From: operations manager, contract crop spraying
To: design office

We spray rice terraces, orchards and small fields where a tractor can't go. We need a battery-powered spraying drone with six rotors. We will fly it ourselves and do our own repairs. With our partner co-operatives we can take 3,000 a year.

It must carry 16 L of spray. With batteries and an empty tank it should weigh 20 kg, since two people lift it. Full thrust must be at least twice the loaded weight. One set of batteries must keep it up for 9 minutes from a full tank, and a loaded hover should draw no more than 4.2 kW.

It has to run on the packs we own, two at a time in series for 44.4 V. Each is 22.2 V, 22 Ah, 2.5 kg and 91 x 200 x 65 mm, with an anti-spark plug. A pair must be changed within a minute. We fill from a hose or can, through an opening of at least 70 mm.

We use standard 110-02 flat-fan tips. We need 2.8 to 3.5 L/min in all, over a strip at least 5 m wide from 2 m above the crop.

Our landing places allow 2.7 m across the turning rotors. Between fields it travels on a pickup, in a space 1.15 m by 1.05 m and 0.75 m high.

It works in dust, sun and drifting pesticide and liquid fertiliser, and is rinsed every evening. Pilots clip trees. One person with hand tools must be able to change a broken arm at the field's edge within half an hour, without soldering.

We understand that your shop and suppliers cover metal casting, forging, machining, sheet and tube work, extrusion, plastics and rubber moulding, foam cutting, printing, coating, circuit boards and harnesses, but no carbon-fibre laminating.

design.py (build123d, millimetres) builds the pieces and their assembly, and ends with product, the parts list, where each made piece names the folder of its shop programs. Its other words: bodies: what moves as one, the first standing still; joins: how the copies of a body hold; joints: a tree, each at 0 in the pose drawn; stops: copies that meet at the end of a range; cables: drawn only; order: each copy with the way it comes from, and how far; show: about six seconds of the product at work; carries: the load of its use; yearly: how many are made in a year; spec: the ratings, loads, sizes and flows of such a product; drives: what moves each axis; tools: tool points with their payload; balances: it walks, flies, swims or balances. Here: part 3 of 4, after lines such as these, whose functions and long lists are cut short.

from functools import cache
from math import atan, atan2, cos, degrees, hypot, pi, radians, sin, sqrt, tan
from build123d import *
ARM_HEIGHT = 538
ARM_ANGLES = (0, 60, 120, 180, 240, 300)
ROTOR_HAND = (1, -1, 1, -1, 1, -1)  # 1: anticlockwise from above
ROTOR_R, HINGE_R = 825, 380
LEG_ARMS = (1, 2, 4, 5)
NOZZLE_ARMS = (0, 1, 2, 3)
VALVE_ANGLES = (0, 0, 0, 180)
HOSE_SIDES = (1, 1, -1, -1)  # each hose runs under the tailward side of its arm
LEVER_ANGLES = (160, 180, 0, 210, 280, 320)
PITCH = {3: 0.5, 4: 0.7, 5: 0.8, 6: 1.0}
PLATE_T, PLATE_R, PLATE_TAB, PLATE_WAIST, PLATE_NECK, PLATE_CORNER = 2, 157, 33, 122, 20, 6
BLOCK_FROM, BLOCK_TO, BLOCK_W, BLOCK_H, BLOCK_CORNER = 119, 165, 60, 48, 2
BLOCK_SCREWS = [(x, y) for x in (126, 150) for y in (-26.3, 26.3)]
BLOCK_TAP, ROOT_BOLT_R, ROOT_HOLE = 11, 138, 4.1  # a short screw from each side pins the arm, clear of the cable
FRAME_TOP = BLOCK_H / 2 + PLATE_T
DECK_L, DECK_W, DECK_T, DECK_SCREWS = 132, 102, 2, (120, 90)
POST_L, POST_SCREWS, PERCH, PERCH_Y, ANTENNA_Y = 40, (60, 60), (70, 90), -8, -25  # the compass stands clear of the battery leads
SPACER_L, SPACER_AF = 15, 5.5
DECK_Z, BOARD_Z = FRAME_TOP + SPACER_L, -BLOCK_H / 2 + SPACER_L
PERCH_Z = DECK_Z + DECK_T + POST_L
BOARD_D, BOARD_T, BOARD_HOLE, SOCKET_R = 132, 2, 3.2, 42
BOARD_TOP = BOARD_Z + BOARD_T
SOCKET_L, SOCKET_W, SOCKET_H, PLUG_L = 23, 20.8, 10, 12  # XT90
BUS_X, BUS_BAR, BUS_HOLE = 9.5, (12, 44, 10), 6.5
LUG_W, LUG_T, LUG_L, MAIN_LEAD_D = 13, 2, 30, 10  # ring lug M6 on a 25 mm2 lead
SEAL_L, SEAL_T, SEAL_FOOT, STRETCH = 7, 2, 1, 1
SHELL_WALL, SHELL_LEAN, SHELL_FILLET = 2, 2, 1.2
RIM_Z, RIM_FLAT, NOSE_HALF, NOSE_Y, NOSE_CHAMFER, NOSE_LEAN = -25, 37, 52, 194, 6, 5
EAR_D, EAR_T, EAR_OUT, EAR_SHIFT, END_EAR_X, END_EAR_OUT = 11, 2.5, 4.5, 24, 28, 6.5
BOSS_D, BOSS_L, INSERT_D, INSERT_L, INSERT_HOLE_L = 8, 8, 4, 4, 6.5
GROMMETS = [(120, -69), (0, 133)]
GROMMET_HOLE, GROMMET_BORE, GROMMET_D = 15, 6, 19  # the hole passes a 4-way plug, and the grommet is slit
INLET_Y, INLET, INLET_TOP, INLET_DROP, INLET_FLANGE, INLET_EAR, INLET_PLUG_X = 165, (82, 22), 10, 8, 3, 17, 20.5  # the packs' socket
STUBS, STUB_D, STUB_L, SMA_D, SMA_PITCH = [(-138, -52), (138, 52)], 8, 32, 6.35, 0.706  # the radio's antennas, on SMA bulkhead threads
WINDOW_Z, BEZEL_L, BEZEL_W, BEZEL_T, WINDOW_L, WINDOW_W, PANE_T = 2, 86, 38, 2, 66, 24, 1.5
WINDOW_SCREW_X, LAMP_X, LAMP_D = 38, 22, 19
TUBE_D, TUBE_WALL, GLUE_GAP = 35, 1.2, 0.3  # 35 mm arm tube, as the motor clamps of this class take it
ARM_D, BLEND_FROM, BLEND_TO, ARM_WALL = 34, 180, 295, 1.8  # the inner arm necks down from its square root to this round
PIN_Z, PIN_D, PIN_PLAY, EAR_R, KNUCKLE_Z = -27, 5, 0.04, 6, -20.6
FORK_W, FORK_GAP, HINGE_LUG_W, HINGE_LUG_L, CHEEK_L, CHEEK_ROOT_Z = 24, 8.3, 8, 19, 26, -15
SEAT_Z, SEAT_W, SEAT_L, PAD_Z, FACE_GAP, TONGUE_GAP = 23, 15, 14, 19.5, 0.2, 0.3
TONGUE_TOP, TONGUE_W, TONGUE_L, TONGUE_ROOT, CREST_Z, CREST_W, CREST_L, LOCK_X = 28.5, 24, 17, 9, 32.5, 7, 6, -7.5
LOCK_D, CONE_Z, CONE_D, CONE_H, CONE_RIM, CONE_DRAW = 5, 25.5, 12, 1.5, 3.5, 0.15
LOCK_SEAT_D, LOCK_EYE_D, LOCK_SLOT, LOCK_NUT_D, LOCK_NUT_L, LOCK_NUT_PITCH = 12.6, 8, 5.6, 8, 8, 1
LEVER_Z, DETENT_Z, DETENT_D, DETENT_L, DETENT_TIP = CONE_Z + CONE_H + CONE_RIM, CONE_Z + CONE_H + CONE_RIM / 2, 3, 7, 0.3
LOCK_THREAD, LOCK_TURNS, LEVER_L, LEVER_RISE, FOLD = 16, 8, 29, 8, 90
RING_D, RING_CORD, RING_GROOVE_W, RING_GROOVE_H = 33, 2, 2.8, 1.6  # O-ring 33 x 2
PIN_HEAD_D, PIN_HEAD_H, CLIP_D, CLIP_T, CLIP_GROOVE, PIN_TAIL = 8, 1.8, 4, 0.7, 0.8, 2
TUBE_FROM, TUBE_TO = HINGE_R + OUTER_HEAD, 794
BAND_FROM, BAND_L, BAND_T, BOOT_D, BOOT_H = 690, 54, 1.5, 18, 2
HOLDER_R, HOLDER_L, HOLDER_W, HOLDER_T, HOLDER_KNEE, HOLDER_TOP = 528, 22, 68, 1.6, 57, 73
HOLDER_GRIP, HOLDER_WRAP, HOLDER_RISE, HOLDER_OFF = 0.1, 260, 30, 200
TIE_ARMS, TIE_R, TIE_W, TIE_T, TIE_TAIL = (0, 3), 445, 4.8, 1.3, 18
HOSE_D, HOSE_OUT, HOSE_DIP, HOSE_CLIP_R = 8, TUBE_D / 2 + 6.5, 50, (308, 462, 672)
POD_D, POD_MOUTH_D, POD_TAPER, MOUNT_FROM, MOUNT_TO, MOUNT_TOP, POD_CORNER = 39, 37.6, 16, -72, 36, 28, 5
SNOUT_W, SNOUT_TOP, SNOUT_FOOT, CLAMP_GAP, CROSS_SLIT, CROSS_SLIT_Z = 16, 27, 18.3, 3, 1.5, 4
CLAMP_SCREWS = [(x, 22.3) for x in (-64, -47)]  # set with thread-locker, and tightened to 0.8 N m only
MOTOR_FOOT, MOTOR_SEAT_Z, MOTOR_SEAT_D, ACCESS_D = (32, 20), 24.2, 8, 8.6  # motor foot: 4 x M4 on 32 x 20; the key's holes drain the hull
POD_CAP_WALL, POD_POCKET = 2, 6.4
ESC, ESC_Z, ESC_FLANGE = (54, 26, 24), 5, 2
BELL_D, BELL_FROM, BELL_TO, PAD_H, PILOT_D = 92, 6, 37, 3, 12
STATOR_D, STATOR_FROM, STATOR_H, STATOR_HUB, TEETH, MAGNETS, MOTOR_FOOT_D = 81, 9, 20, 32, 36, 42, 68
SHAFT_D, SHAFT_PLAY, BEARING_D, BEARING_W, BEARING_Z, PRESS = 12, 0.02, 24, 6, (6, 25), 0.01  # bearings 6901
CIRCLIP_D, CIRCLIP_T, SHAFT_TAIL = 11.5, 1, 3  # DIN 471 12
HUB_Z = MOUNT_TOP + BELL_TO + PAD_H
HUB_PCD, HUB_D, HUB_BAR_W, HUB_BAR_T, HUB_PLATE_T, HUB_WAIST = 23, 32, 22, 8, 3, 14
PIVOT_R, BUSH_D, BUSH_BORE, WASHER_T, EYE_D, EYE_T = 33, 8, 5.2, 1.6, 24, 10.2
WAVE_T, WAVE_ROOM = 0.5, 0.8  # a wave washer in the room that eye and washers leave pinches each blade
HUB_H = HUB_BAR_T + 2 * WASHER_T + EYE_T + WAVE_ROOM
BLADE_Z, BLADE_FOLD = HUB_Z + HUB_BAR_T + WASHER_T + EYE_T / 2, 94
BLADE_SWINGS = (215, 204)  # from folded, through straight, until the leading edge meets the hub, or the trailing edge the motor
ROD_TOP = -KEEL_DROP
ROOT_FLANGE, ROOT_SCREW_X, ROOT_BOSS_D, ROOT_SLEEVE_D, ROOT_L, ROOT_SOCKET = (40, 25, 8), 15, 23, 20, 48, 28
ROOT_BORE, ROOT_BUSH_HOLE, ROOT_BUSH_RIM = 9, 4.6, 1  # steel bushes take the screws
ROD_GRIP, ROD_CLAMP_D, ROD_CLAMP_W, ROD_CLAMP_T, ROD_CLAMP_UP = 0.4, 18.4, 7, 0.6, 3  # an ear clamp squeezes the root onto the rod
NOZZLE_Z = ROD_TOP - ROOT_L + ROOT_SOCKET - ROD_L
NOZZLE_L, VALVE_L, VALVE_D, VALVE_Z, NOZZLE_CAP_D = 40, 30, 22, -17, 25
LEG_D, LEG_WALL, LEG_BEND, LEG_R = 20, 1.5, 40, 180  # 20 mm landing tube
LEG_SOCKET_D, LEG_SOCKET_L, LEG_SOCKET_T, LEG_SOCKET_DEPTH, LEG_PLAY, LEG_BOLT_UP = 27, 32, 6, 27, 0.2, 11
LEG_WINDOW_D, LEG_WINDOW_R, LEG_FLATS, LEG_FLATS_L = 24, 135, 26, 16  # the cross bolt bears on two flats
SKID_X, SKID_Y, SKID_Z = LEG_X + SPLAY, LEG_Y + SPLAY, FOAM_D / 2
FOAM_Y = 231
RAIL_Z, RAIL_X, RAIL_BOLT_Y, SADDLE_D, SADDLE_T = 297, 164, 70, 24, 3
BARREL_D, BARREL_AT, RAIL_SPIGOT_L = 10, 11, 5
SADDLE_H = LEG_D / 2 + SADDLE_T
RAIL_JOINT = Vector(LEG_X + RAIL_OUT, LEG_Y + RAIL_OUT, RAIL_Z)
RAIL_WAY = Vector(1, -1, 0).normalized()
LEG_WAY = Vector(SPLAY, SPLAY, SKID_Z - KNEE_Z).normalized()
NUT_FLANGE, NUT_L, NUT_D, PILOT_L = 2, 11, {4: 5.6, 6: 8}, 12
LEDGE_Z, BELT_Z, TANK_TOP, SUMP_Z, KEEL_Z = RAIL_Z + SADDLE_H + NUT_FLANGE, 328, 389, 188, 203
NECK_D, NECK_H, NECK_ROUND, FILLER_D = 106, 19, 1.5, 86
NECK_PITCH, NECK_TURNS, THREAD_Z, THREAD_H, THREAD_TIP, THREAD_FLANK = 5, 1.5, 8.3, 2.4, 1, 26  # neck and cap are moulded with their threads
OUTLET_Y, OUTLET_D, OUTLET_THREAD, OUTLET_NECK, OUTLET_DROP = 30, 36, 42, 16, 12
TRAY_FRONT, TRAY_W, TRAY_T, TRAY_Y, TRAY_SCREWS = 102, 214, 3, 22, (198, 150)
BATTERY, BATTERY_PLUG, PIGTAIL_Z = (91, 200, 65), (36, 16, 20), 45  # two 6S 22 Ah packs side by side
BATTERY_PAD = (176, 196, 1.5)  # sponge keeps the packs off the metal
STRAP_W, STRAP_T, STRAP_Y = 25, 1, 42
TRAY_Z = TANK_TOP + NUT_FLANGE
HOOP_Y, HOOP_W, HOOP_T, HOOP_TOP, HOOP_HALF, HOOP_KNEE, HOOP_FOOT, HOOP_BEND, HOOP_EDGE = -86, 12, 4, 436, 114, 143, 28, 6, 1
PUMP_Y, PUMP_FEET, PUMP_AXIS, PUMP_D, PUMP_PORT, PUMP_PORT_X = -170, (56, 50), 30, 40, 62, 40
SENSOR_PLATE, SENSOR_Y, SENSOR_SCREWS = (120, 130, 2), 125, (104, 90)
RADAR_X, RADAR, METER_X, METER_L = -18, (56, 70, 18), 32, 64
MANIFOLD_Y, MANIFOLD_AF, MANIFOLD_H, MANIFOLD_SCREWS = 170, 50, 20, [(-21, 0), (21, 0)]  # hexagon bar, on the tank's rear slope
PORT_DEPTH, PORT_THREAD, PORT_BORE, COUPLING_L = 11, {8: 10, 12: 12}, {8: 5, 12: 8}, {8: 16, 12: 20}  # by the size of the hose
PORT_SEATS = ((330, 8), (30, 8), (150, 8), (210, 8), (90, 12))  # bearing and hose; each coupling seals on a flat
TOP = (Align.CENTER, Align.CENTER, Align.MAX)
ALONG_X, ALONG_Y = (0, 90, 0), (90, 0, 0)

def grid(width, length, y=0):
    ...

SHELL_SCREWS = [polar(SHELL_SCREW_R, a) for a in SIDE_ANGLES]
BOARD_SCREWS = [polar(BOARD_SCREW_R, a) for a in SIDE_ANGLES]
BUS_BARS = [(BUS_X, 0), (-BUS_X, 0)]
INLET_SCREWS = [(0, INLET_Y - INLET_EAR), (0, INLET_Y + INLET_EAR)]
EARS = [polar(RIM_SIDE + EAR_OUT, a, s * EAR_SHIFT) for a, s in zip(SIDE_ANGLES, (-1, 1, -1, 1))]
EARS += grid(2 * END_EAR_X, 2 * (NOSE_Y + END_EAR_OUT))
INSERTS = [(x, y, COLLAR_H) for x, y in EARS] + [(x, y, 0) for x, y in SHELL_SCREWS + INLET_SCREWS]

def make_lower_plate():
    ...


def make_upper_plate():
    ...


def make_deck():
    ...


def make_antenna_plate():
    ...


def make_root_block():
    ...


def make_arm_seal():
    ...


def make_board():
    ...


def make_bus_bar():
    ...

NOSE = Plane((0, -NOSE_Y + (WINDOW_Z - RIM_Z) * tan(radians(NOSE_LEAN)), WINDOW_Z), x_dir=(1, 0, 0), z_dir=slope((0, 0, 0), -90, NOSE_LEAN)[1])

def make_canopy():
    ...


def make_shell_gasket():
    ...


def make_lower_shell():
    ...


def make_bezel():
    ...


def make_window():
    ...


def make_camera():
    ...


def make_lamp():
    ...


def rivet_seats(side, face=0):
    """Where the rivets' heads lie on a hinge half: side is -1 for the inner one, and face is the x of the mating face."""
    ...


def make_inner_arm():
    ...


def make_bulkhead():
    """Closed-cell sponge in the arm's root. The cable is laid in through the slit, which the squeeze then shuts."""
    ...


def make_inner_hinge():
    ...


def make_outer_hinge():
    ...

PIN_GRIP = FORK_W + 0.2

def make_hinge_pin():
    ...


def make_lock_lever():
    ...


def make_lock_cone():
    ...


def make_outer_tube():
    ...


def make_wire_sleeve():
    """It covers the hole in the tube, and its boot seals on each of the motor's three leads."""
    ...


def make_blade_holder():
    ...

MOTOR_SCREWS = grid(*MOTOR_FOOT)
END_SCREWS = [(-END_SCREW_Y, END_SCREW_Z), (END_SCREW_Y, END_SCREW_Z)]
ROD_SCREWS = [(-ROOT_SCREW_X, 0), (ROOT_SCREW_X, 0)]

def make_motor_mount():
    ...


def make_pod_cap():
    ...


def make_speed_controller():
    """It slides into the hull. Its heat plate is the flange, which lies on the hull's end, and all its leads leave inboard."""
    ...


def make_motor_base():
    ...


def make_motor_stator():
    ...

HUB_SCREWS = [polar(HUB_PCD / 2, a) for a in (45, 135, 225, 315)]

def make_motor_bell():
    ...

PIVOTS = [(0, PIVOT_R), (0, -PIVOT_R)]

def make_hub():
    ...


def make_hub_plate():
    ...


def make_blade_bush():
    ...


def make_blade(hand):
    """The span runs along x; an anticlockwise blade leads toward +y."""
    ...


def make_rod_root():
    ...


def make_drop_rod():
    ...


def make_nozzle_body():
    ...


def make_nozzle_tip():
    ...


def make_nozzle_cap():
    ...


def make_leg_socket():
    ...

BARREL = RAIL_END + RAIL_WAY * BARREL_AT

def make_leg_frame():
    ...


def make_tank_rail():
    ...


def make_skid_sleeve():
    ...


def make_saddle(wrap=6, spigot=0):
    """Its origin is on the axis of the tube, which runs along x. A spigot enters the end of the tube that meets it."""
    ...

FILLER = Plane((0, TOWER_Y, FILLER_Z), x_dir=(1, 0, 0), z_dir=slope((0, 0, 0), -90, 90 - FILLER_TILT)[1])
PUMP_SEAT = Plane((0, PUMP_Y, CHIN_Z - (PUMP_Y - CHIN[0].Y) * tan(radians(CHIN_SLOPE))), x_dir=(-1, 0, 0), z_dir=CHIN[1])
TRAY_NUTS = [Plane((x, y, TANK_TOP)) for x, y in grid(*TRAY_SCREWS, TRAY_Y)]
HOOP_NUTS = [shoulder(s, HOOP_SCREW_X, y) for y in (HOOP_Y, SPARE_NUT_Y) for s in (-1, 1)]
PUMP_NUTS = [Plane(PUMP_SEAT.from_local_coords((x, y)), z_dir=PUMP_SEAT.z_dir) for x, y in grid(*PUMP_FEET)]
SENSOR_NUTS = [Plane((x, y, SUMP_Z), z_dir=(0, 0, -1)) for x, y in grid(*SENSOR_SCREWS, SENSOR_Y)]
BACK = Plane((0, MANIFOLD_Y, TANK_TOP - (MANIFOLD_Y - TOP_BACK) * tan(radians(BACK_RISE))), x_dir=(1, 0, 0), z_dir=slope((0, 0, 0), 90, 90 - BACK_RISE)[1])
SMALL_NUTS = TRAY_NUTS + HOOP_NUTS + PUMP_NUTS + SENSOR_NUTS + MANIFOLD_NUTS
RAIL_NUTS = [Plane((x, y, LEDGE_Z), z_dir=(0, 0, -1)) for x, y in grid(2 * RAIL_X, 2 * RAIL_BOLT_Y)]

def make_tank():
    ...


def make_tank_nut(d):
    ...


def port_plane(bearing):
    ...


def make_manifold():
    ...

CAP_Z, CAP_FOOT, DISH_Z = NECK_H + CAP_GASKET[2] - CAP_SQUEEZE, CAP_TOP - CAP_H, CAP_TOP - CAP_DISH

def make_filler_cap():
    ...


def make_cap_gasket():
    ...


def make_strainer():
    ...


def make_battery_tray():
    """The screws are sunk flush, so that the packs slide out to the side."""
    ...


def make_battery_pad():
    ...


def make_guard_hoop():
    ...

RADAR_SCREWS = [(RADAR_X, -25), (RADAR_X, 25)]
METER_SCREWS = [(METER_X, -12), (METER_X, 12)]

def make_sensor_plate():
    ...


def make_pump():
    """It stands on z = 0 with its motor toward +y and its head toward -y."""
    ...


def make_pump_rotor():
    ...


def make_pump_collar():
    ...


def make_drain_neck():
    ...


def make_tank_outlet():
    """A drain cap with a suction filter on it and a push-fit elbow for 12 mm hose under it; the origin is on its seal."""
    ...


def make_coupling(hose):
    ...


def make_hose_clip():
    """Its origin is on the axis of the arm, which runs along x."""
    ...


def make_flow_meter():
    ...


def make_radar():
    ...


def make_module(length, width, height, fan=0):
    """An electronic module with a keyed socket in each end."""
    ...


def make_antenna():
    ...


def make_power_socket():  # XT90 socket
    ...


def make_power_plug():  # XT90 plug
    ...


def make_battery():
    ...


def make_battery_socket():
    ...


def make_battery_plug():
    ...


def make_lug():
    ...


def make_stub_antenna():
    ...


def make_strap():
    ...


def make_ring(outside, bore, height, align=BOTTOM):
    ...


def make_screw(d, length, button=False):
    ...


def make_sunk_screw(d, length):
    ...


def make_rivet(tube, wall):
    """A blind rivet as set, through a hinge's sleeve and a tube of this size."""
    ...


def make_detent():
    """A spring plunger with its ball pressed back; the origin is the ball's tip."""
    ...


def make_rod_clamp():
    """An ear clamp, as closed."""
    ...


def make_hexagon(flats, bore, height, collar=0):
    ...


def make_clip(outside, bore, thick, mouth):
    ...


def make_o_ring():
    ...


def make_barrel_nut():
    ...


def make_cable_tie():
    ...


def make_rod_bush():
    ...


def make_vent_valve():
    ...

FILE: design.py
def make_grommet():
    with BuildPart() as grommet:
        Cylinder(GROMMET_D / 2, SHELL_WALL + 3)
        Cylinder(GROMMET_D / 2, SHELL_WALL, mode=Mode.SUBTRACT)
        Cylinder(GROMMET_HOLE / 2, SHELL_WALL)
        Cylinder(GROMMET_BORE / 2, SHELL_WALL + 3, mode=Mode.SUBTRACT)
    return grommet.part


# ================================================================ places
def seat(point, way):
    return Plane(Vector(point), z_dir=Vector(way)).location


DOWN = Rot(180, 0, 0)
BODY = Pos(0, 0, ARM_HEIGHT)
ARMS = [BODY * Rot(0, 0, a) for a in ARM_ANGLES]
HINGES = [arm * Pos(HINGE_R, 0) for arm in ARMS]
PODS = [arm * Pos(ROTOR_R, 0) for arm in ARMS]
MOTORS = [pod * Pos(0, 0, MOUNT_TOP) for pod in PODS]
HUBS = [pod * Pos(0, 0, HUB_Z) for pod in PODS]
BLADES = [[pod * Pos(x, y, BLADE_Z) * Rot(0, 0, s * (90 + BLADE_FOLD)) for (x, y), s in zip(PIVOTS, (1, -1))] for pod in PODS]
DROPS = [PODS[k] for k in NOZZLE_ARMS]
HOSE_CLIPS = [ARMS[k] * Pos(r, 0) * Rot(-s * (90 + HOSE_DIP), 0, 0) * Pos(0, 0, (r < HINGE_R) * (ARM_D - TUBE_D) / 2) for k, s in zip(NOZZLE_ARMS, HOSE_SIDES) for r in HOSE_CLIP_R]
NOZZLES = [PODS[k] * Pos(0, 0, NOZZLE_Z) * Rot(0, 0, a - ARM_ANGLES[k]) for k, a in zip(NOZZLE_ARMS, VALVE_ANGLES)]
SOCKETS = [ARMS[k] * Pos(LEG_R, 0, -FRAME_TOP) for k in LEG_ARMS]
SIDES = [Rot(0, 0, 0), Rot(0, 0, 180)]
RAIL_JOINTS = [side * Plane((RAIL_JOINT.X, s * RAIL_JOINT.Y, RAIL_Z), x_dir=(LEG_WAY.X, s * LEG_WAY.Y, LEG_WAY.Z), z_dir=(RAIL_WAY.X, s * RAIL_WAY.Y, 0)).location
               for side in SIDES for s in (-1, 1)]
TANK_SEATS = [side * Pos(RAIL_X, s * RAIL_BOLT_Y, RAIL_Z) * Rot(0, 0, 90) for side in SIDES for s in (-1, 1)]
SHELL = BODY * Pos(0, 0, -FRAME_TOP)
FACE = BODY * NOSE.location
PACK = Pos(0, TRAY_Y, TRAY_Z + TRAY_T + BATTERY_PAD[2])
PUMP = PUMP_SEAT.offset(NUT_FLANGE).location * Rot(0, 0, 180)
PUMP_SHAFT = PUMP * Pos(0, 0, PUMP_AXIS) * Rot(*ALONG_Y)
SENSORS = Pos(0, SENSOR_Y, SUMP_Z - NUT_FLANGE - SENSOR_PLATE[2])
CAP = FILLER.offset(CAP_Z).location
MANIFOLD = BACK.offset(NUT_FLANGE).location
PORTS = [MANIFOLD * port_plane(bearing).location for bearing, _ in PORT_SEATS]
DRAIN = Pos(0, OUTLET_Y, SUMP_Z)
BUS = [BODY * Pos(x, y, BOARD_TOP) for x, y in BUS_BARS]
POWER = [arm * Pos(SOCKET_R, 0, BOARD_TOP) for arm in ARMS]
CONTROLLER, POWER_MODULE, BUS_HUB, RADIO = (72, 46, 18), (54, 36, 14), (60, 44, 14), (64, 46, 20)
MODULE_R = 93
SWITCH, SWITCH_Y = (36, 18, 10), 39  # the radio switch lies on the deck, behind the flight controller
ON_PLATE = lambda a: BODY * Rot(0, 0, a) * Pos(MODULE_R, 0, FRAME_TOP) * Rot(0, 0, 90)

if __name__ == "__main__":
    screw = make_screw
    root_block, arm_seal, inner_arm, outer_tube = make_root_block(), make_arm_seal(), make_inner_arm(), make_outer_tube()
    inner_hinge, outer_hinge, hinge_pin, lock_lever = make_inner_hinge(), make_outer_hinge(), make_hinge_pin(), make_lock_lever()
    wire_sleeve, blade_holder, clip, o_ring = make_wire_sleeve(), make_blade_holder(), make_clip(9, CLIP_D, CLIP_T, 3.3), make_o_ring()
    motor_mount, pod_cap, esc = make_motor_mount(), make_pod_cap(), make_speed_controller()
    motor_base, motor_stator, motor_bell = make_motor_base(), make_motor_stator(), make_motor_bell()
    outer_race, inner_race, retainer = make_ring(BEARING_D, 16.4, BEARING_W), make_ring(15.8, SHAFT_D, BEARING_W), make_clip(15.6, CIRCLIP_D, CIRCLIP_T, 2)
    hub, hub_plate, blade_bush, blade_washer = make_hub(), make_hub_plate(), make_blade_bush(), make_ring(16, 8.4, WASHER_T)
    blade_ccw, blade_cw = make_blade(1), make_blade(-1)
    rod_root, drop_rod, nozzle_body, nozzle_tip, nozzle_cap = make_rod_root(), make_drop_rod(), make_nozzle_body(), make_nozzle_tip(), make_nozzle_cap()
    leg_socket, leg_frame, tank_rail, skid_sleeve, saddle = make_leg_socket(), make_leg_frame(), make_tank_rail(), make_skid_sleeve(), make_saddle()
    barrel_nut, lock_nut, spacer = make_barrel_nut(), make_hexagon(7, 4, 5, 1.8), make_hexagon(SPACER_AF, 3, SPACER_L)
    insert, small_nut, rail_nut, grommet = make_ring(INSERT_D, 3, INSERT_L, TOP), make_tank_nut(4), make_tank_nut(6), make_grommet()
    coupling, power_socket, power_plug, lamp, strap = make_coupling(HOSE_D), make_power_socket(), make_power_plug(), make_lamp(), make_strap()
    post, rod_bush, stub, stub_nut = make_hexagon(SPACER_AF, 3, POST_L), make_rod_bush(), make_stub_antenna(), make_hexagon(8, SMA_D, 2)
    bulkhead, arm_rivet, tube_rivet, hose_clip = make_bulkhead(), make_rivet(ARM_D, ARM_WALL), make_rivet(TUBE_D, TUBE_WALL), make_hose_clip()

    lock_cone, lock_insert, detent, wave_washer = make_lock_cone(), make_ring(LOCK_NUT_D, LOCK_D, LOCK_NUT_L, TOP), make_detent(), make_ring(16, 8.4, WAVE_T)
    bus_bar, lug, battery, battery_plug = make_bus_bar(), make_lug(), make_battery(), make_battery_plug()
    rail_saddle, sunk_screw, rod_clamp = make_saddle(3, RAIL_SPIGOT_L), make_sunk_screw(4, 10), make_rod_clamp()
    across = Rot(-90, 0, 0)
    assembly = Compound(children=[
        SHELL * make_lower_plate(),  # Lower plate-1
        BODY * Pos(0, 0, BLOCK_H / 2) * make_upper_plate(),  # Upper plate-1
        *[arm * Pos(BLOCK_FROM, 0) * root_block for arm in ARMS],  # Root block
        *[arm * Pos(BLOCK_TO - SEAL_L, 0) * arm_seal for arm in ARMS],  # Arm seal
        *[arm * Pos(x, y, FRAME_TOP) * screw(4, 10) for arm in ARMS for x, y in BLOCK_SCREWS],  # Plate screw
        *[ARMS[k] * Pos(x, y, -FRAME_TOP) * DOWN * screw(4, 10) for k in (0, 3) for x, y in BLOCK_SCREWS],  # Plate screw
        *[ARMS[k] * Pos(x, y, -FRAME_TOP - LEG_SOCKET_T) * DOWN * screw(4, 16) for k in LEG_ARMS for x, y in BLOCK_SCREWS],  # Socket screw
        *[arm * seat((ROOT_BOLT_R, s * BLOCK_W / 2, 0), (0, s, 0)) * screw(4, 10) for arm in ARMS for s in (1, -1)],  # Root bolt
        *[arm * Pos(BLOCK_FROM, 0) * Rot(*ALONG_X) * bulkhead for arm in ARMS],  # Bulkhead
        BODY * make_canopy(),  # Canopy-1
        SHELL * make_lower_shell(),  # Lower shell-1
        SHELL * make_shell_gasket(),  # Shell gasket-1
        *[SHELL * Pos(place) * insert for place in INSERTS],  # Shell insert
        *[BODY * Pos(x, y, RIM_Z + EAR_T) * screw(3, 8) for x, y in EARS],  # Canopy screw
        *[SHELL * Pos(x, y, PLATE_T) * screw(3, 8) for x, y in SHELL_SCREWS],  # Shell screw
        *[SHELL * Pos(x, y, -SHELL_WALL / 2) * grommet for x, y in GROMMETS],  # Grommet
        SHELL * Pos(0, INLET_Y) * make_battery_socket(),  # Battery socket-1
        *[SHELL * Pos(x, y, INLET_FLANGE) * screw(3, 8) for x, y in INLET_SCREWS],  # Inlet screw
        *[SHELL * Pos(x, y, -SHELL_WALL) * stub for x, y in STUBS],  # Radio antenna
        *[SHELL * Pos(x, y) * stub_nut for x, y in STUBS],  # Antenna nut
        FACE * make_window(),  # Window-1
        FACE * Pos(0, 0, PANE_T) * make_bezel(),  # Bezel-1
        FACE * Pos(0, 0, -SHELL_WALL) * make_camera(),  # Camera-1
        *[FACE * Pos(s * LAMP_X, 0, -SHELL_WALL - 4) * lamp for s in (-1, 1)],  # Lamp
        *[FACE * Pos(s * WINDOW_SCREW_X, 0, PANE_T + BEZEL_T) * screw(3, 10, True) for s in (-1, 1)],  # Window screw
        BODY * Pos(0, 0, BOARD_Z) * make_board(),  # Distribution board-1
        *[place * bus_bar for place in BUS],  # Bus bar
        *[place * Pos(0, 0, BUS_BAR[2]) * lug for place in BUS],  # Ring lug
        *[place * Pos(0, 0, BUS_BAR[2] + LUG_T) * screw(6, 10) for place in BUS],  # Lug screw
        *[place * power_socket for place in POWER],  # Power socket
        *[place * Pos(SOCKET_L, 0) * power_plug for place in POWER],  # Power plug
        *[BODY * Pos(x, y, -BLOCK_H / 2) * spacer for x, y in BOARD_SCREWS],  # Spacer
        *[BODY * Pos(x, y, FRAME_TOP) * spacer for x, y in grid(*DECK_SCREWS)],  # Spacer
        *[SHELL * Pos(x, y) * DOWN * screw(3, 8) for x, y in BOARD_SCREWS],  # Spacer screw
        *[BODY * Pos(x, y, BLOCK_H / 2) * DOWN * screw(3, 8) for x, y in grid(*DECK_SCREWS)],  # Spacer screw
        *[BODY * Pos(x, y, BOARD_TOP) * screw(3, 8) for x, y in BOARD_SCREWS],  # Board screw
        *[BODY * Pos(x, y, DECK_Z + DECK_T) * screw(3, 8) for x, y in grid(*DECK_SCREWS)],  # Deck screw
        BODY * Pos(0, 0, DECK_Z) * make_deck(),  # Deck-1
        BODY * Pos(0, 0, DECK_Z + DECK_T) * make_module(*CONTROLLER),  # Flight controller-1
        BODY * Pos(0, SWITCH_Y, DECK_Z + DECK_T) * make_module(*SWITCH),  # Radio switch-1
        ON_PLATE(0) * make_module(*POWER_MODULE),  # Power module-1
        ON_PLATE(180) * make_module(*BUS_HUB),  # Bus hub-1
        ON_PLATE(270) * make_module(*RADIO, fan=30),  # Radio-1
        *[BODY * Pos(x, y, DECK_Z + DECK_T) * post for x, y in grid(*POST_SCREWS)],  # Antenna post
        *[BODY * Pos(x, y, DECK_Z) * DOWN * screw(3, 8) for x, y in grid(*POST_SCREWS)],  # Post screw
        *[BODY * Pos(x, y, PERCH_Z + DECK_T) * screw(3, 8) for x, y in grid(*POST_SCREWS)],  # Post screw
        BODY * Pos(0, 0, PERCH_Z) * make_antenna_plate(),  # Antenna plate-1
        BODY * Pos(0, ANTENNA_Y, PERCH_Z + DECK_T) * make_antenna(),  # Satellite antenna-1
        MANIFOLD * make_manifold(),  # Manifold-1
        *[MANIFOLD * Pos(x, y, MANIFOLD_H) * screw(4, 30) for x, y in MANIFOLD_SCREWS],  # Manifold screw
        *[port * coupling for port in PORTS[:4]],  # Hose coupling
        PORTS[4] * make_coupling(12),  # Feed coupling-1
        *[place * hose_clip for place in HOSE_CLIPS],  # Hose clip
        *[arm * Pos(BLOCK_FROM, 0) * inner_arm for arm in ARMS],  # Inner arm
        *[hinge * inner_hinge for hinge in HINGES],  # Inner hinge half
        *[hinge * outer_hinge for hinge in HINGES],  # Outer hinge half
        *[hinge * Pos(RING_CORD / 2 - RING_GROOVE_H, 0) * Rot(*ALONG_X) * o_ring for hinge in HINGES],  # Damping ring
        *[hinge * Pos(0, -FORK_W / 2, PIN_Z) * across * hinge_pin for hinge in HINGES],  # Hinge pin
        *[hinge * Pos(0, PIN_GRIP - FORK_W / 2 + 0.05, PIN_Z) * across * clip for hinge in HINGES],  # Pin clip
        *[hinge * Pos(LOCK_X, 0, LEVER_Z) * Rot(0, 0, a - b) * lock_lever for hinge, a, b in zip(HINGES, LEVER_ANGLES, ARM_ANGLES)],  # Lock lever
        *[hinge * Pos(LOCK_X, 0, CONE_Z) * lock_cone for hinge in HINGES],  # Lock cone
        *[hinge * Pos(LOCK_X, 0, SEAT_Z) * lock_insert for hinge in HINGES],  # Lock insert
        *[hinge * Pos(LOCK_X + CONE_D / 2, 0, DETENT_Z) * Rot(*ALONG_X) * detent for hinge in HINGES],  # Lock detent
        *[hinge * place * arm_rivet for hinge in HINGES for place in rivet_seats(-1)],  # Arm rivet
        *[hinge * place * tube_rivet for hinge in HINGES for place in rivet_seats(1)],  # Tube rivet
        *[arm * Pos(TUBE_FROM, 0) * outer_tube for arm in ARMS],  # Outer tube
        *[arm * Pos(BAND_FROM, 0) * wire_sleeve for arm in ARMS],  # Wire sleeve
        *[arm * Pos(HOLDER_R, 0) * blade_holder for arm in ARMS],  # Blade holder
        *[ARMS[k] * Pos(TIE_R, 0) * make_cable_tie() for k in TIE_ARMS],  # Cable tie
        *[pod * motor_mount for pod in PODS],  # Motor mount
        *[pod * Pos(x, SNOUT_W / 2, z) * across * screw(4, 16) for pod in PODS for x, z in CLAMP_SCREWS],  # Clamp screw
        *[pod * Pos(MOUNT_TO, 0) * esc for pod in PODS],  # Speed controller
        *[pod * Pos(MOUNT_TO + ESC_FLANGE, 0) * pod_cap for pod in PODS],  # Pod cap
        *[pod * seat((MOUNT_TO + ESC_FLANGE + POD_CAP_WALL, y, z), (1, 0, 0)) * screw(3, 10, True) for pod in PODS for y, z in END_SCREWS],  # Pod cap screw
        *[motor * motor_base for motor in MOTORS],  # Motor base
        *[motor * Pos(0, 0, STATOR_FROM) * motor_stator for motor in MOTORS],  # Motor stator
        *[motor * motor_bell for motor in MOTORS],  # Motor bell
        *[motor * Pos(0, 0, z) * outer_race for motor in MOTORS for z in BEARING_Z],  # Bearing outer ring
        *[motor * Pos(0, 0, z) * inner_race for motor in MOTORS for z in BEARING_Z],  # Bearing inner ring
        *[motor * Pos(0, 0, BEARING_Z[0]) * DOWN * retainer for motor in MOTORS],  # Shaft circlip
        *[pod * Pos(x, y, MOTOR_SEAT_Z) * DOWN * screw(4, 10) for pod in PODS for x, y in MOTOR_SCREWS],  # Motor screw
        *[place * hub for place in HUBS],  # Hub
        *[place * Pos(0, 0, HUB_H) * hub_plate for place in HUBS],  # Hub plate
        *[place * Pos(x, y, HUB_H + HUB_PLATE_T) * screw(3, 30) for place in HUBS for x, y in HUB_SCREWS],  # Hub screw
        *[place * Pos(x, y, HUB_BAR_T) * blade_bush for place in HUBS for x, y in PIVOTS],  # Blade bush
        *[place * Pos(x, y, z) * blade_washer for place in HUBS for z in (HUB_BAR_T, HUB_BAR_T + WASHER_T + EYE_T) for x, y in PIVOTS],  # Blade washer
        *[place * Pos(x, y, HUB_BAR_T + 2 * WASHER_T + EYE_T) * wave_washer for place in HUBS for x, y in PIVOTS],  # Wave washer
        *[place * Pos(x, y, HUB_H + HUB_PLATE_T) * screw(5, 25) for place in HUBS for x, y in PIVOTS],  # Blade screw
        *[place * blade_ccw for pair in BLADES[0::2] for place in pair],  # Anticlockwise blade
        *[place * blade_cw for pair in BLADES[1::2] for place in pair],  # Clockwise blade
        *[pod * Pos(0, 0, ROD_TOP) * rod_root for pod in DROPS],  # Rod root
        *[pod * Pos(x, y, ROD_TOP - ROOT_FLANGE[2]) * rod_bush for pod in DROPS for x, y in ROD_SCREWS],  # Rod bush
        *[pod * Pos(x, y, ROD_TOP - ROOT_FLANGE[2] - ROOT_BUSH_RIM) * DOWN * screw(3, 14) for pod in DROPS for x, y in ROD_SCREWS],  # Rod screw
        *[PODS[k] * Pos(0, 0, ROD_TOP - ROOT_L + ROD_CLAMP_UP) * Rot(0, 0, -90 * s) * rod_clamp for k, s in zip(NOZZLE_ARMS, HOSE_SIDES)],  # Rod clamp
        *[place * drop_rod for place in NOZZLES],  # Drop rod
        *[place * nozzle_body for place in NOZZLES],  # Nozzle body
        *[place * Pos(0, 0, -NOZZLE_L) * nozzle_tip for place in NOZZLES],  # Nozzle tip
        *[place * Pos(0, 0, -NOZZLE_L) * nozzle_cap for place in NOZZLES],  # Nozzle cap
        *[place * leg_socket for place in SOCKETS],  # Leg socket
        *[place * Pos(0, LEG_FLATS / 2, LEG_BOLT_UP - LEG_SOCKET_L) * across * screw(4, 35) for place in SOCKETS],  # Leg bolt
        *[place * Pos(0, -LEG_FLATS / 2, LEG_BOLT_UP - LEG_SOCKET_L) * Rot(*ALONG_Y) * lock_nut for place in SOCKETS],  # Leg nut
        *[side * leg_frame for side in SIDES],  # Leg frame
        *[side * seat((SKID_X, s * FOAM_Y, SKID_Z), (0, -s, 0)) * skid_sleeve for side in SIDES for s in (-1, 1)],  # Skid sleeve
        *[side * tank_rail for side in SIDES],  # Tank rail
        *[joint * rail_saddle for joint in RAIL_JOINTS],  # Rail saddle
        *[joint * DOWN * saddle for joint in RAIL_JOINTS],  # Saddle washer
        *[place * turn * saddle for turn in (Rot(0, 0, 0), DOWN) for place in TANK_SEATS],  # Saddle washer
        *[side * Pos(BARREL.X, s * BARREL.Y, RAIL_Z) * Rot(0, 0, -45 * s) * Rot(*ALONG_Y) * barrel_nut for side in SIDES for s in (-1, 1)],  # Barrel nut
        *[joint * DOWN * Pos(0, 0, SADDLE_H) * screw(6, 45) for joint in RAIL_JOINTS],  # Rail bolt
        Location() * make_tank(),  # Tank-1
        *[plane.location * small_nut for plane in SMALL_NUTS],  # Tank nut M4
        *[plane.location * rail_nut for plane in RAIL_NUTS],  # Tank nut M6
        *[plane.offset(NUT_FLANGE + 2 * SADDLE_H).location * screw(6, 35) for plane in RAIL_NUTS],  # Tank bolt
        FILLER.offset(NECK_H).location * make_strainer(),  # Strainer-1
        CAP * DOWN * make_cap_gasket(),  # Cap gasket-1
        CAP * make_filler_cap(),  # Filler cap-1
        CAP * Pos(0, 0, DISH_Z + 0.05) * make_vent_valve(),  # Vent valve-1
        DRAIN * make_drain_neck(),  # Drain neck-1
        DRAIN * Pos(0, 0, -OUTLET_NECK) * make_tank_outlet(),  # Tank outlet-1
        Pos(0, TRAY_Y, TRAY_Z) * make_battery_tray(),  # Battery tray-1
        *[plane.offset(NUT_FLANGE + TRAY_T).location * sunk_screw for plane in TRAY_NUTS],  # Tray screw
        Pos(0, TRAY_Y, TRAY_Z + TRAY_T) * make_battery_pad(),  # Battery pad-1
        Pos(0, HOOP_Y) * make_guard_hoop(),  # Guard hoop-1
        *[plane.offset(NUT_FLANGE + HOOP_T).location * screw(4, 10) for plane in HOOP_NUTS[:2]],  # Hoop screw
        *[PACK * Pos(s * BATTERY[0] / 2, 0) * battery for s in (1, -1)],  # Battery
        *[SHELL * Pos(s * INLET_PLUG_X, INLET_Y, -INLET_DROP) * battery_plug for s in (1, -1)],  # Battery plug
        *[PACK * Pos(0, s * STRAP_Y) * strap for s in (-1, 1)],  # Battery strap
        PUMP * make_pump(),  # Pump-1
        PUMP_SHAFT * make_pump_rotor(),  # Pump rotor-1
        PUMP_SHAFT * Pos(0, 0, PUMP_PORT - 14) * make_pump_collar(),  # Pump collar-1
        *[plane.offset(NUT_FLANGE + 7).location * screw(4, 16) for plane in PUMP_NUTS],  # Pump screw
        SENSORS * make_sensor_plate(),  # Sensor plate-1
        *[plane.offset(NUT_FLANGE + SENSOR_PLATE[2]).location * screw(4, 10) for plane in SENSOR_NUTS],  # Sensor plate screw
        SENSORS * Pos(RADAR_X, 0) * make_radar(),  # Terrain radar-1
        SENSORS * Pos(METER_X, 0) * make_flow_meter(),  # Flow meter-1
        *[SENSORS * Pos(x, y, SENSOR_PLATE[2]) * screw(3, 8, True) for x, y in RADAR_SCREWS + METER_SCREWS],  # Sensor screw
    ])

# ================================================================ the product
def copy(name, *numbers):
    return [f"{name}-{n}" for n in numbers]


def share(name, k, count=1):
    """The copies of a piece that belong to arm, leg or nozzle k."""
    return copy(name, *range(k * count + 1, (k + 1) * count + 1))


def one(name, k=0):
    return f"{name}-{k + 1}"


def point(place, *p):
    return [round(v, 3) for v in (place * Pos(*p)).position]


def way(place, *v):
    return [round(a - b, 4) for a, b in zip((place * Pos(*v)).position, place.position)]


def put(copies, direction=None, travel=40, place=Location(), **more):
    step = {"put": [copies] if isinstance(copies, str) else copies, **more}
    return {**step, "from": way(place, *direction), "travel": travel} if direction else step


def thread(d, start, end, pitch=None, male=False):
    return {"male": male, "d": d, "pitch": pitch or PITCH[d], "from": list(start), "to": list(end)}


def made(name, material, finish, **more):
    return name, {"folder": name.lower().replace(" ", "_"), "material": material, "finish": finish, **more}


def bought(name, what, finish=None, material=None, grams=None, **more):
    given = {"finish": finish, "material": material, "grams": grams}
    return name, {"bought": what, **{key: value for key, value in given.items() if value}, **more}


UP, BELOW, OUT, IN, LEFT, RIGHT = (0, 0, 1), (0, 0, -1), (1, 0, 0), (-1, 0, 0), (0, 1, 0), (0, -1, 0)
LAMINATE = "phenolic laminate"
ARM_CASTING, DIE_CASTING, PAINTED = "aluminium A356", "aluminium A380", "#1b1c1e paint"
ALLOY, SHEET, PROFILE = "aluminium 6061-T6", "aluminium 5052-H32", "aluminium 6063-T6"
CARBON, BLACK, ANODISED, RED, WHITE = "#202224 plastic", "black plastic", "#1b1c1e aluminium", "#d8262a plastic", "#e3e6ec plastic"
MOTOR = "brushless outrunner motor 8120, 100 rpm/V, 44.4 V 3000 W"
PUMP_UNIT = "brushless motor 44.4 V 60 W with driver and diaphragm pump head, 5 L/min, 0.68 MPa"
CAMERA = "camera 12 V 5 W with two LED lamps"
SCREWS = {"ISO4762 M3x8": ("Canopy screw", "Shell screw", "Spacer screw", "Board screw", "Deck screw", "Post screw", "Inlet screw"),
          "ISO4762 M3x14": ("Rod screw",), "ISO4762 M3x30": ("Hub screw",),
          "ISO4762 M4x10": ("Plate screw", "Root bolt", "Motor screw", "Hoop screw", "Sensor plate screw"), "ISO10642 M4x10": ("Tray screw",),
          "ISO4762 M4x16": ("Socket screw", "Pump screw", "Clamp screw"), "ISO4762 M4x30": ("Manifold screw",), "ISO4762 M4x35": ("Leg bolt",),
          "ISO4762 M5x25": ("Blade screw",), "ISO4762 M6x10": ("Lug screw",),
          "ISO4762 M6x35": ("Tank bolt",), "ISO4762 M6x45": ("Rail bolt",), "ISO7380 M3x8": ("Sensor screw",),
          "ISO7380 M3x10": ("Window screw", "Pod cap screw"),
          "ISO10511 M4": ("Leg nut",), "DIN6799 4": ("Pin clip",), "DIN137 M8": ("Wave washer",)}
DARK_SCREWS = ("Clamp screw", "Rod screw", "Blade screw", "Pod cap screw", "Pump screw", "Canopy screw")

PIECES = dict([
    made("Lower plate", ALLOY, ANODISED), made("Upper plate", ALLOY, ANODISED), made("Deck", LAMINATE, CARBON), made("Antenna plate", LAMINATE, CARBON),
    made("Root block", PROFILE, ANODISED), made("Arm seal", "rubber EPDM", "black rubber"),
    made("Canopy", "ABS", RED), made("Lower shell", "ABS", RED), made("Shell gasket", "foam", "black foam"),
    made("Window", "PC", "clear"), made("Bezel", "ASA", "white plastic"),
    made("Distribution board", "FR4", "green plastic"), made("Bus bar", "copper", "tin"), made("Manifold", "acetal (POM)", BLACK),
    made("Inner arm", ARM_CASTING, "#202224 paint"), made("Outer tube", ALLOY, ANODISED), made("Bulkhead", "foam", "black foam"),
    made("Inner hinge half", DIE_CASTING, PAINTED), made("Outer hinge half", DIE_CASTING, PAINTED),
    made("Hinge pin", "stainless steel 420", "stainless steel"), made("Lock cone", "stainless steel 303", "blackened steel"),
    made("Wire sleeve", "rubber EPDM", "black rubber"), made("Blade holder", "PA6-GF30", BLACK, flexible=True),
    made("Motor mount", DIE_CASTING, PAINTED), made("Pod cap", "PA6", BLACK),
    made("Hub", DIE_CASTING, PAINTED), made("Hub plate", ALLOY, ANODISED), made("Blade bush", "stainless steel 303", "stainless steel"),
    made("Rod root", "rubber EPDM", "black rubber"), made("Drop rod", ALLOY, ANODISED),
    made("Leg socket", DIE_CASTING, PAINTED), made("Leg frame", ALLOY, ANODISED), made("Tank rail", ALLOY, ANODISED),
    made("Skid sleeve", "foam", "black foam"),
    made("Tank", "HDPE", WHITE), made("Filler cap", "PP", "#f0b414 plastic"), made("Cap gasket", "foam", "black foam"),
    made("Battery tray", SHEET, ANODISED), made("Battery pad", "foam", "black foam"), made("Guard hoop", SHEET, ANODISED), made("Sensor plate", SHEET, ANODISED),
    *[bought(name, size, "blackened steel" if name in DARK_SCREWS else "stainless steel", "stainless steel 304") for size, names in SCREWS.items() for name in names],
    bought("Shell insert", "INSERT M3x4"), bought("Damping ring", "ORING 33x2", "black rubber", "rubber EPDM"), bought("Blade washer", "NYLON M8", BLACK),
    bought("Bearing outer ring", "BEARING 6901"), bought("Bearing inner ring", "BEARING 6901"),
    bought("Shaft circlip", "circlip DIN 471 12 x 1", "stainless steel", "stainless spring steel 301", flexible=True),
    *[bought(name, f"hexagon spacer M3 x {length}", "aluminium", ALLOY, threads=[thread(3, (0, 0, 0), (0, 0, length))]) for name, length in (("Spacer", SPACER_L), ("Antenna post", POST_L))],
    bought("Grommet", "slit rubber grommet 6 x 15 x 2", "black rubber", "rubber EPDM"),
    bought("Radio antenna", "stub antenna 2.4 GHz on a sealed SMA bulkhead", BLACK, "ABS", 6, threads=[thread(SMA_D, (0, 0, 0), (0, 0, 9), SMA_PITCH, True)]),
    bought("Antenna nut", "SMA bulkhead nut 1/4-36", "brass", "brass C360", threads=[thread(SMA_D, (0, 0, 0), (0, 0, 2), SMA_PITCH)]),
    bought("Arm rivet", "closed-end blind rivet ISO 16585 4 x 9.5", "stainless steel", "stainless steel 304", set=True),
    bought("Tube rivet", "closed-end blind rivet ISO 16585 4 x 8", "stainless steel", "stainless steel 304", set=True),
    bought("Lock insert", "hardened threaded insert M5 in M8 x 1, 8 long", "stainless steel", "stainless steel 420",
           threads=[thread(LOCK_D, (0, 0, 0), (0, 0, -LOCK_NUT_L)), thread(LOCK_NUT_D, (0, 0, 0), (0, 0, -LOCK_NUT_L), LOCK_NUT_PITCH, True)]),
    bought("Lock detent", "ball plunger M3 x 7, 7 N", "stainless steel", "stainless steel 303",
           threads=[thread(DETENT_D, (0, 0, DETENT_TIP), (0, 0, DETENT_L + DETENT_TIP), male=True)]),
    bought("Rod clamp", "stepless ear clamp 21 x 7 x 0.6", "blackened steel", "stainless steel 304"),
    bought("Hose clip", "self-adhesive clip for 8 mm hose on 35 mm tube", BLACK, "PA6"),
    bought("Rod bush", "flanged spacer bush 3.2 x 5 x 8", "blackened steel", "stainless steel 304"),
    bought("Vent valve", "two-way duckbill vent valve for a 4 mm hole", "black rubber", "rubber FKM"),
    bought("Cable tie", "cable tie 4.8 x 200", BLACK, "PA6"),
    bought("Saddle washer", "saddle washer M6 for 20 mm tube", BLACK, "PA6-GF30"),
    bought("Rail saddle", "saddle connector M6 with spigot for 20 x 1.5 tube", ANODISED, ALLOY),
    bought("Barrel nut", "barrel nut M6, 10 x 20", "blackened steel", "stainless steel 304", threads=[thread(6, (-BARREL_D / 2, 0, 0), (BARREL_D / 2, 0, 0))]),
    *[bought(f"Tank nut M{d}", f"flanged knurled heat-set insert M{d} for plastics", "stainless steel", "stainless steel 303",
             threads=[thread(d, (0, 0, NUT_FLANGE), (0, 0, -NUT_L))]) for d in NUT_D],
    bought("Lock lever", "clamp lever M5 x 16", ANODISED, "stainless steel 304", threads=[thread(LOCK_D, (0, 0, 0), (0, 0, -LOCK_THREAD), male=True)]),
    bought("Motor base", MOTOR, ANODISED, ALLOY, 70, threads=[thread(4, (x, y, 0), (x, y, 8)) for x, y in MOTOR_SCREWS]),
    bought("Motor stator", MOTOR, "copper", "copper", 330),
    bought("Motor bell", MOTOR, "#26282c paint", ALLOY, 200, threads=[thread(3, (x, y, BELL_TO + PAD_H), (x, y, BELL_TO - 3)) for x, y in HUB_SCREWS]),
    bought("Speed controller", "potted field-oriented speed controller 44.4 V 80 A on a heat flange, 54 x 26 x 24", ANODISED, ALLOY, 90),
    bought("Anticlockwise blade", "folding propeller blade 29 x 11 CCW", "#2c3033 plastic", "PA6-GF30", 62),
    bought("Clockwise blade", "folding propeller blade 29 x 11 CW", "#2c3033 plastic", "PA6-GF30", 62),
    bought("Nozzle body", "nozzle body with anti-drip valve and push-fit port for 8 mm hose", BLACK, "PP", 14,
           threads=[thread(12, (0, 0, 0), (0, 0, 9), 1, True), thread(16, (0, 0, -NOZZLE_L), (0, 0, 9 - NOZZLE_L), 1.5, True)]),
    bought("Nozzle tip", "flat spray nozzle tip 110-02 with filter", "#12a074 plastic", "acetal (POM)"),
    bought("Nozzle cap", "nozzle cap M16 x 1.5", "#12a074 plastic", "PP", threads=[thread(16, (0, 0, 8), (0, 0, 0), 1.5)]),
    *[bought(name, f"push-fit coupling M{PORT_THREAD[hose]} x 1 with sealing ring for {hose} mm hose", BLACK, "acetal (POM)",
             threads=[thread(PORT_THREAD[hose], (0, 0, 0), (0, 0, -8), 1, True)]) for name, hose in (("Hose coupling", HOSE_D), ("Feed coupling", 12))],
    bought("Drain neck", "spin-weld tank neck M42 x 2", WHITE, "HDPE", threads=[thread(OUTLET_THREAD, (0, 0, -OUTLET_NECK), (0, 0, -2), 2, True)]),
    bought("Tank outlet", "drain cap M42 x 2 with seal, 50 mesh suction filter and swivel elbow for 12 mm hose", BLACK, "PP",
           threads=[thread(OUTLET_THREAD, (0, 0, 0), (0, 0, OUTLET_NECK - 5), 2)]),
    bought("Strainer", "filler strainer basket 86 mm", "white plastic", "PP"),
    bought("Pump", PUMP_UNIT, "#1c2028 plastic", "PA6-GF30", 230), bought("Pump rotor", PUMP_UNIT, "steel", "stainless steel 304", 90),
    bought("Pump collar", PUMP_UNIT, "#d9b796 plastic", "PA6-GF30", 5),
    bought("Flow meter", "turbine flow meter 5 V for 12 mm hose", BLACK, "acetal (POM)", 35, threads=[thread(3, (0, y, 0), (0, y, -7)) for _, y in METER_SCREWS]),
    bought("Terrain radar", "24 GHz terrain radar 12 V 2 W, CAN", BLACK, "ABS", 75, threads=[thread(3, (0, y, 0), (0, y, -7)) for _, y in RADAR_SCREWS]),
    bought("Camera", CAMERA, BLACK, "ABS", 35, threads=[thread(3, (s * WINDOW_SCREW_X, 0, 0), (s * WINDOW_SCREW_X, 0, -7)) for s in (-1, 1)]),
    bought("Lamp", CAMERA, "white plastic", "PC", 3),
    bought("Flight controller", "agricultural flight controller 5 V 3 W", "#2a2d33 paint", ALLOY, 85),
    bought("Radio switch", "2.4 GHz radio switch 5 V with hand transmitter, holds its state on a lost signal", BLACK, "ABS", 8),
    bought("Power module", "power module 44.4 V to 5 V 3 A and 12 V 3 A", BLACK, "ABS", 40),
    bought("Bus hub", "CAN hub 12 V", BLACK, "ABS", 35), bought("Radio", "control, data and video radio 12 V 6 W with fan", BLACK, "ABS", 60),
    bought("Satellite antenna", "GNSS antenna with compass 5 V", BLACK, "ABS", 35),
    bought("Power socket", "XT90 board socket 90 A", "yellow plastic", "PA6", 8), bought("Power plug", "XT90 cable plug 90 A", "yellow plastic", "PA6", 7),
    bought("Battery", "lithium polymer pack 6S 22.2 V 22 Ah 25C with cell protection monitor and thermistor", "#c4c6cb plastic", "PC", 2500),
    bought("Battery socket", "sealed twin QS10 panel socket for two packs in series, 180 A, 400 A for seconds", BLACK, "PA6", 60),
    bought("Ring lug", "copper ring lug M6 for 25 mm2", "tin", "copper"),
    bought("Battery plug", "QS10 anti-spark plug 180 A, 400 A for seconds", BLACK, "PA6", 35),
    bought("Battery strap", "hook-and-loop battery strap 25 x 600", "black fabric", "fabric", 10),
])


def blade(k, j):
    return one("Anticlockwise blade" if ROTOR_HAND[k] > 0 else "Clockwise blade", k // 2 * 2 + j)


def nozzle_parts(k):
    names = ("Rod root", "Rod clamp", "Drop rod", "Nozzle body", "Nozzle tip", "Nozzle cap")
    return [one(name, k) for name in names] + share("Rod bush", k, 2) + share("Rod screw", k, 2) if k in NOZZLE_ARMS else []

def hose_clips(k):
    return share("Hose clip", k, len(HOSE_CLIP_R)) if k in NOZZLE_ARMS else []


HOLDER_WAY = (-cos(radians(HOLDER_RISE)), 0, sin(radians(HOLDER_RISE)))
BODIES, JOINTS, STOPS, DRIVES = {"frame": []}, [], [], []
# Screws in metal that have no lock nut are set with medium thread-locker.
JOINS = [[name, "Lower shell-1", "press"] for name in share("Shell insert", 0, len(INSERTS))]  # melted in
JOINS += [[one("Skid sleeve", i), one("Leg frame", i // 2), "press"] for i in range(4)]
TAPED = {"Power module": "Upper plate", "Bus hub": "Upper plate", "Radio": "Upper plate", "Flight controller": "Deck", "Radio switch": "Deck", "Satellite antenna": "Antenna plate", "Window": "Canopy"}
JOINS += [[one(name), one(base), "glue"] for name, base in TAPED.items()]  # acrylic foam tape, which also seals the window
JOINS += [[name, "Tank-1", "press"] for name in share("Tank nut M4", 0, len(SMALL_NUTS)) + share("Tank nut M6", 0, len(RAIL_NUTS))]  # melted in
JOINS += [["Drain neck-1", "Tank-1", "weld"]]
JOINS += [[name, "Battery socket-1", "press"] for name in share("Battery plug", 0, 2)]  # like the power plugs they are held by their contacts and pull out by hand
JOINS += [[name, "Distribution board-1", "solder"] for name in share("Bus bar", 0, 2)]
JOINS += [["Strainer-1", "Tank-1", "rests"], ["Cap gasket-1", "Filler cap-1", "press"], ["Vent valve-1", "Filler cap-1", "press"], ["Battery pad-1", "Battery tray-1", "glue"]]
JOINS += [[one("Battery strap", i), one("Battery", j), "tie"] for i in range(2) for j in range(2)]  # closed by hook and loop round packs and tray
JOINS += [[one(name, i), one("Rod root", i), how] for i in range(4) for name, how in (("Drop rod", "press"), ("Rod clamp", "clamp"))]
JOINS += [[one("Rod bush", i), one("Rod root", i // 2), "press"] for i in range(8)]
for k in range(6):
    n, arm = k + 1, ARMS[k]
    fold, lock, holder, rotor = (f"{name} {n}" for name in ("fold", "lock", "holder", "rotor"))
    BODIES[f"arm {n}"] = [one(name, k) for name in ("Outer hinge half", "Outer tube", "Wire sleeve", "Motor mount", "Pod cap", "Speed controller", "Motor base", "Motor stator")] \
        + share("Lock detent", k) + share("Tube rivet", k, 4) + share("Clamp screw", k, 2) + share("Motor screw", k, 4) + hose_clips(k)[1:] \
        + share("Pod cap screw", k, 2) + share("Bearing outer ring", k, 2) + nozzle_parts(k)
    BODIES[lock], BODIES[holder] = [one("Lock lever", k), one("Lock cone", k)], [one("Blade holder", k)]
    BODIES[rotor] = [one(name, k) for name in ("Motor bell", "Shaft circlip", "Hub", "Hub plate")] + share("Bearing inner ring", k, 2) \
        + share("Hub screw", k, 4) + share("Blade bush", k, 2) + share("Blade washer", k, 4) + share("Wave washer", k, 2) + share("Blade screw", k, 2)
    JOINS += [[one("Inner arm", k), one("Root block", k), "glue"], [one("Inner arm", k), one("Inner hinge half", k), "glue"], [one("Outer tube", k), one("Outer hinge half", k), "glue"],
              [one("Damping ring", k), one("Inner hinge half", k), "glue"], [one("Arm seal", k), one("Root block", k), "press"],
              [one("Wire sleeve", k), one("Outer tube", k), "press"], [one("Motor mount", k), one("Outer tube", k), "clamp"],
              [one("Pin clip", k), one("Hinge pin", k), "snap"], [one("Shaft circlip", k), one("Motor bell", k), "snap"],
              [one("Power socket", k), "Distribution board-1", "solder"], [one("Power plug", k), one("Power socket", k), "press"]]
    JOINS += [[one("Bulkhead", k), one("Inner arm", k), "press"]]
    JOINS += [[clip, one(tube, k), "glue"] for clip, tube in zip(hose_clips(k), ("Inner arm", "Outer tube", "Outer tube"))]
    JOINS += [[ring, one("Motor base", k), "press"] for ring in share("Bearing outer ring", k, 2)]
    JOINS += [[ring, one("Motor bell", k), "glue"] for ring in share("Bearing inner ring", k, 2)]  # a slip fit, set with retaining compound
    ties = share("Cable tie", TIE_ARMS.index(k)) if k in TIE_ARMS else []
    BODIES[f"arm {n}"] += ties
    JOINS += [[tie, one("Outer tube", k), "tie"] for tie in ties]
    free = {holder: HOLDER_OFF}
    JOINTS += [
        {"name": lock, "type": "screw", "on": "frame", "moves": lock, "at": point(HINGES[k], LOCK_X, 0, SEAT_Z), "axis": UP, "pitch": PITCH[LOCK_D], "range": [0, 360 * 12], "comes_out": True},
        {"name": fold, "type": "hinge", "on": "frame", "moves": f"arm {n}", "at": point(HINGES[k], 0, 0, PIN_Z), "axis": way(arm, *LEFT), "range": [0, FOLD],
         "after": {lock: 360 * LOCK_TURNS}, "holds_by": [one("Lock cone", k), one("Outer hinge half", k)]},
        {"name": holder, "type": "slide", "on": f"arm {n}", "moves": holder, "at": point(arm, HOLDER_R, 0, 0), "axis": way(arm, *HOLDER_WAY), "range": [0, HOLDER_OFF],
         "loose": True},
        {"name": rotor, "type": "hinge", "on": f"arm {n}", "moves": rotor, "at": point(HUBS[k], 0, 0, 0), "axis": [0, 0, ROTOR_HAND[k]], "after": free}]
    for j, side in enumerate("ab"):
        name = f"blade {n}{side}"
        BODIES[name] = [blade(k, j)]
        JOINTS += [{"name": name, "type": "hinge", "on": rotor, "moves": name, "at": point(BLADES[k][j], 0, 0, 0), "axis": [0, 0, 2 * j - 1],
                    "range": [0, BLADE_SWINGS[(j == 0) == (ROTOR_HAND[k] > 0)]], "after": free, "holds_by": [share("Blade washer", k, 4)[2 + j], blade(k, j)]}]
    STOPS += [{"joint": fold, "at": angle, "between": [one("Outer hinge half", k), one("Inner hinge half", k)]} for angle in (0, FOLD)]
    DRIVES += [{"joint": rotor, "by": [one("Motor stator", k), one("Motor bell", k)], "rated": 2.5, "peak": 5, "speed": 4400 * 6}]
BODIES["pump"], BODIES["filler"] = ["Pump rotor-1"], ["Filler cap-1", "Cap gasket-1", "Vent valve-1"]
JOINTS += [{"name": "pump", "type": "hinge", "on": "frame", "moves": "pump", "at": point(PUMP_SHAFT, 0, 0, 0), "axis": way(PUMP_SHAFT, *UP)},
           {"name": "filler", "type": "screw", "on": "frame", "moves": "filler", "at": point(CAP, 0, 0, 0), "axis": way(CAP, *UP), "pitch": NECK_PITCH,
            "range": [0, 4 * 360], "comes_out": True}]
DRIVES += [{"joint": "pump", "by": ["Pump-1", "Pump rotor-1"], "rated": 0.15, "peak": 0.3, "speed": 3500 * 6}]


def each(copies, places, direction=UP, travel=30):
    return [put(name, direction, travel, place) for name, place in zip(copies, places)]


def gear_steps(i):
    joints, ends = RAIL_JOINTS[2 * i:2 * i + 2], (2 * i + 1, 2 * i + 2)
    saddles = lambda row: copy("Saddle washer", *[e + 4 * row for e in ends])
    return [{"group": f"rail {i + 1}", "steps": [
                put(one("Tank rail", i)), *each(copy("Rail saddle", *ends), joints, BELOW),
                *[put(one("Barrel nut", 2 * i + j), (1, s, 0), 25, SIDES[i]) for j, s in enumerate((-1, 1))]]},
            {"group": f"gear {i + 1}", "steps": [
                put(one("Leg frame", i)), *[put(name, along=one("Leg frame", i)) for name in share("Skid sleeve", i, 2)], put(f"@rail {i + 1}", OUT, 80, SIDES[i]),
                *each(saddles(0), joints, BELOW), *each(copy("Rail bolt", *ends), joints, BELOW, 50), put(saddles(1), UP)]}]


def inner_arm_steps(k):
    go = lambda copies, direction, travel=40: put(copies, direction, travel, ARMS[k])
    return {"group": f"inner arm {k + 1}", "steps": [
        put(one("Root block", k)), go(one("Arm seal", k), OUT), go(one("Inner arm", k), OUT, 60), go(one("Root bolt", 2 * k), LEFT), go(one("Root bolt", 2 * k + 1), RIGHT),
        go(one("Inner hinge half", k), OUT, 50), *each(share("Arm rivet", k, 4), [HINGES[k] * place for place in rivet_seats(-1)]),
        go(one("Lock insert", k), UP), go(one("Damping ring", k), OUT)]}


def outer_arm_steps(k):
    n = k + 1
    go = lambda copies, direction, travel=40: put(copies, direction, travel, ARMS[k])
    bearing = lambda j: [one("Bearing outer ring", 2 * k + j), one("Bearing inner ring", 2 * k + j)]
    drop = [go(one("Rod root", k), BELOW), go(share("Rod bush", k, 2), BELOW, 20), go(share("Rod screw", k, 2), BELOW, 20), go(one("Rod clamp", k), BELOW, 15),
            go(one("Drop rod", k), BELOW), go(one("Nozzle body", k), BELOW), go(one("Nozzle tip", k), BELOW), go(one("Nozzle cap", k), BELOW)] if k in NOZZLE_ARMS else []
    return [{"group": f"pod {n}", "steps": [
                put([one("Motor base", k), one("Motor stator", k)]), go(bearing(0), BELOW), go(bearing(1), UP), go(one("Motor bell", k), UP),
                go(one("Shaft circlip", k), BELOW), go(one("Motor mount", k), BELOW), go(share("Motor screw", k, 4), BELOW, 60),
                go(one("Speed controller", k), OUT, 60), go(one("Pod cap", k), OUT), go(share("Pod cap screw", k, 2), OUT)]},
            {"group": f"outer arm {n}", "steps": [
                put(one("Outer tube", k)), go(one("Wire sleeve", k), OUT, 110), go(one("Outer hinge half", k), IN, 50),
                *each(share("Tube rivet", k, 4), [HINGES[k] * place for place in rivet_seats(1)]), go(one("Lock detent", k), OUT, 20),
                go(f"@pod {n}", OUT, 50), go(share("Clamp screw", k, 2), LEFT), *drop]},
            {"group": f"lever {n}", "steps": [put(one("Lock lever", k)), go(one("Lock cone", k), BELOW)]},
            {"group": f"propeller {n}", "steps": [
                put(one("Hub", k)), go(share("Blade bush", k, 2), UP), go(share("Blade washer", k, 4)[:2], UP), go(blade(k, ROTOR_HAND[k] > 0), UP),
                go(blade(k, ROTOR_HAND[k] < 0), UP), go(share("Blade washer", k, 4)[2:], UP), go(share("Wave washer", k, 2), UP),
                go(one("Hub plate", k), UP), go(share("Blade screw", k, 2), UP)]}]


def fit_arm_steps(k):
    """The speed controller's cable goes in with the arm, plug first, and the bulkhead then shuts the root round it."""
    n = k + 1
    go = lambda copies, direction, travel=40: put(copies, direction, travel, ARMS[k])
    return [go(f"@outer arm {n}", OUT), go(one("Hinge pin", k), RIGHT), go(one("Pin clip", k), BELOW, 15), go(f"@lever {n}", UP),
            {"put": [one("Bulkhead", k)], "path": [way(ARMS[k], -BLOCK_FROM, 0, 0), [0, 0, 60]]},
            *each(hose_clips(k), HOSE_CLIPS[k * len(HOSE_CLIP_R):]),
            go(f"@propeller {n}", UP), go(share("Hub screw", k, 4), UP), go(one("Blade holder", k), HOLDER_WAY, HOLDER_OFF)]


ORDER = [
    *gear_steps(0), *gear_steps(1), *[inner_arm_steps(k) for k in range(6)], *[step for k in range(6) for step in outer_arm_steps(k)],
    {"group": "sensors", "steps": [put("Sensor plate-1"), put(["Terrain radar-1", "Flow meter-1"], BELOW), put(share("Sensor screw", 0, 4), UP)]},
    {"group": "manifold", "steps": [put("Manifold-1"), *each([*share("Hose coupling", 0, 4), "Feed coupling-1"], PORTS)]},
    {"group": "shell", "steps": [put("Lower shell-1"), put(share("Shell insert", 0, len(INSERTS)), UP), put(share("Grommet", 0, 2), UP), put("Battery socket-1", UP),
                                 put(share("Inlet screw", 0, 2), UP), put(share("Radio antenna", 0, 2), BELOW), put(share("Antenna nut", 0, 2), UP)]},
    {"group": "cap", "steps": [put("Filler cap-1"), put("Cap gasket-1", BELOW, 25, CAP), put("Vent valve-1", UP, 12, CAP)]},
    {"group": "board", "steps": [put("Distribution board-1"), put(share("Bus bar", 0, 2), UP), put(share("Power socket", 0, 6), UP)]},
    {"group": "upper plate", "steps": [put("Upper plate-1"), put(share("Spacer", 1, 4), UP), put(share("Spacer screw", 1, 4), BELOW)]},
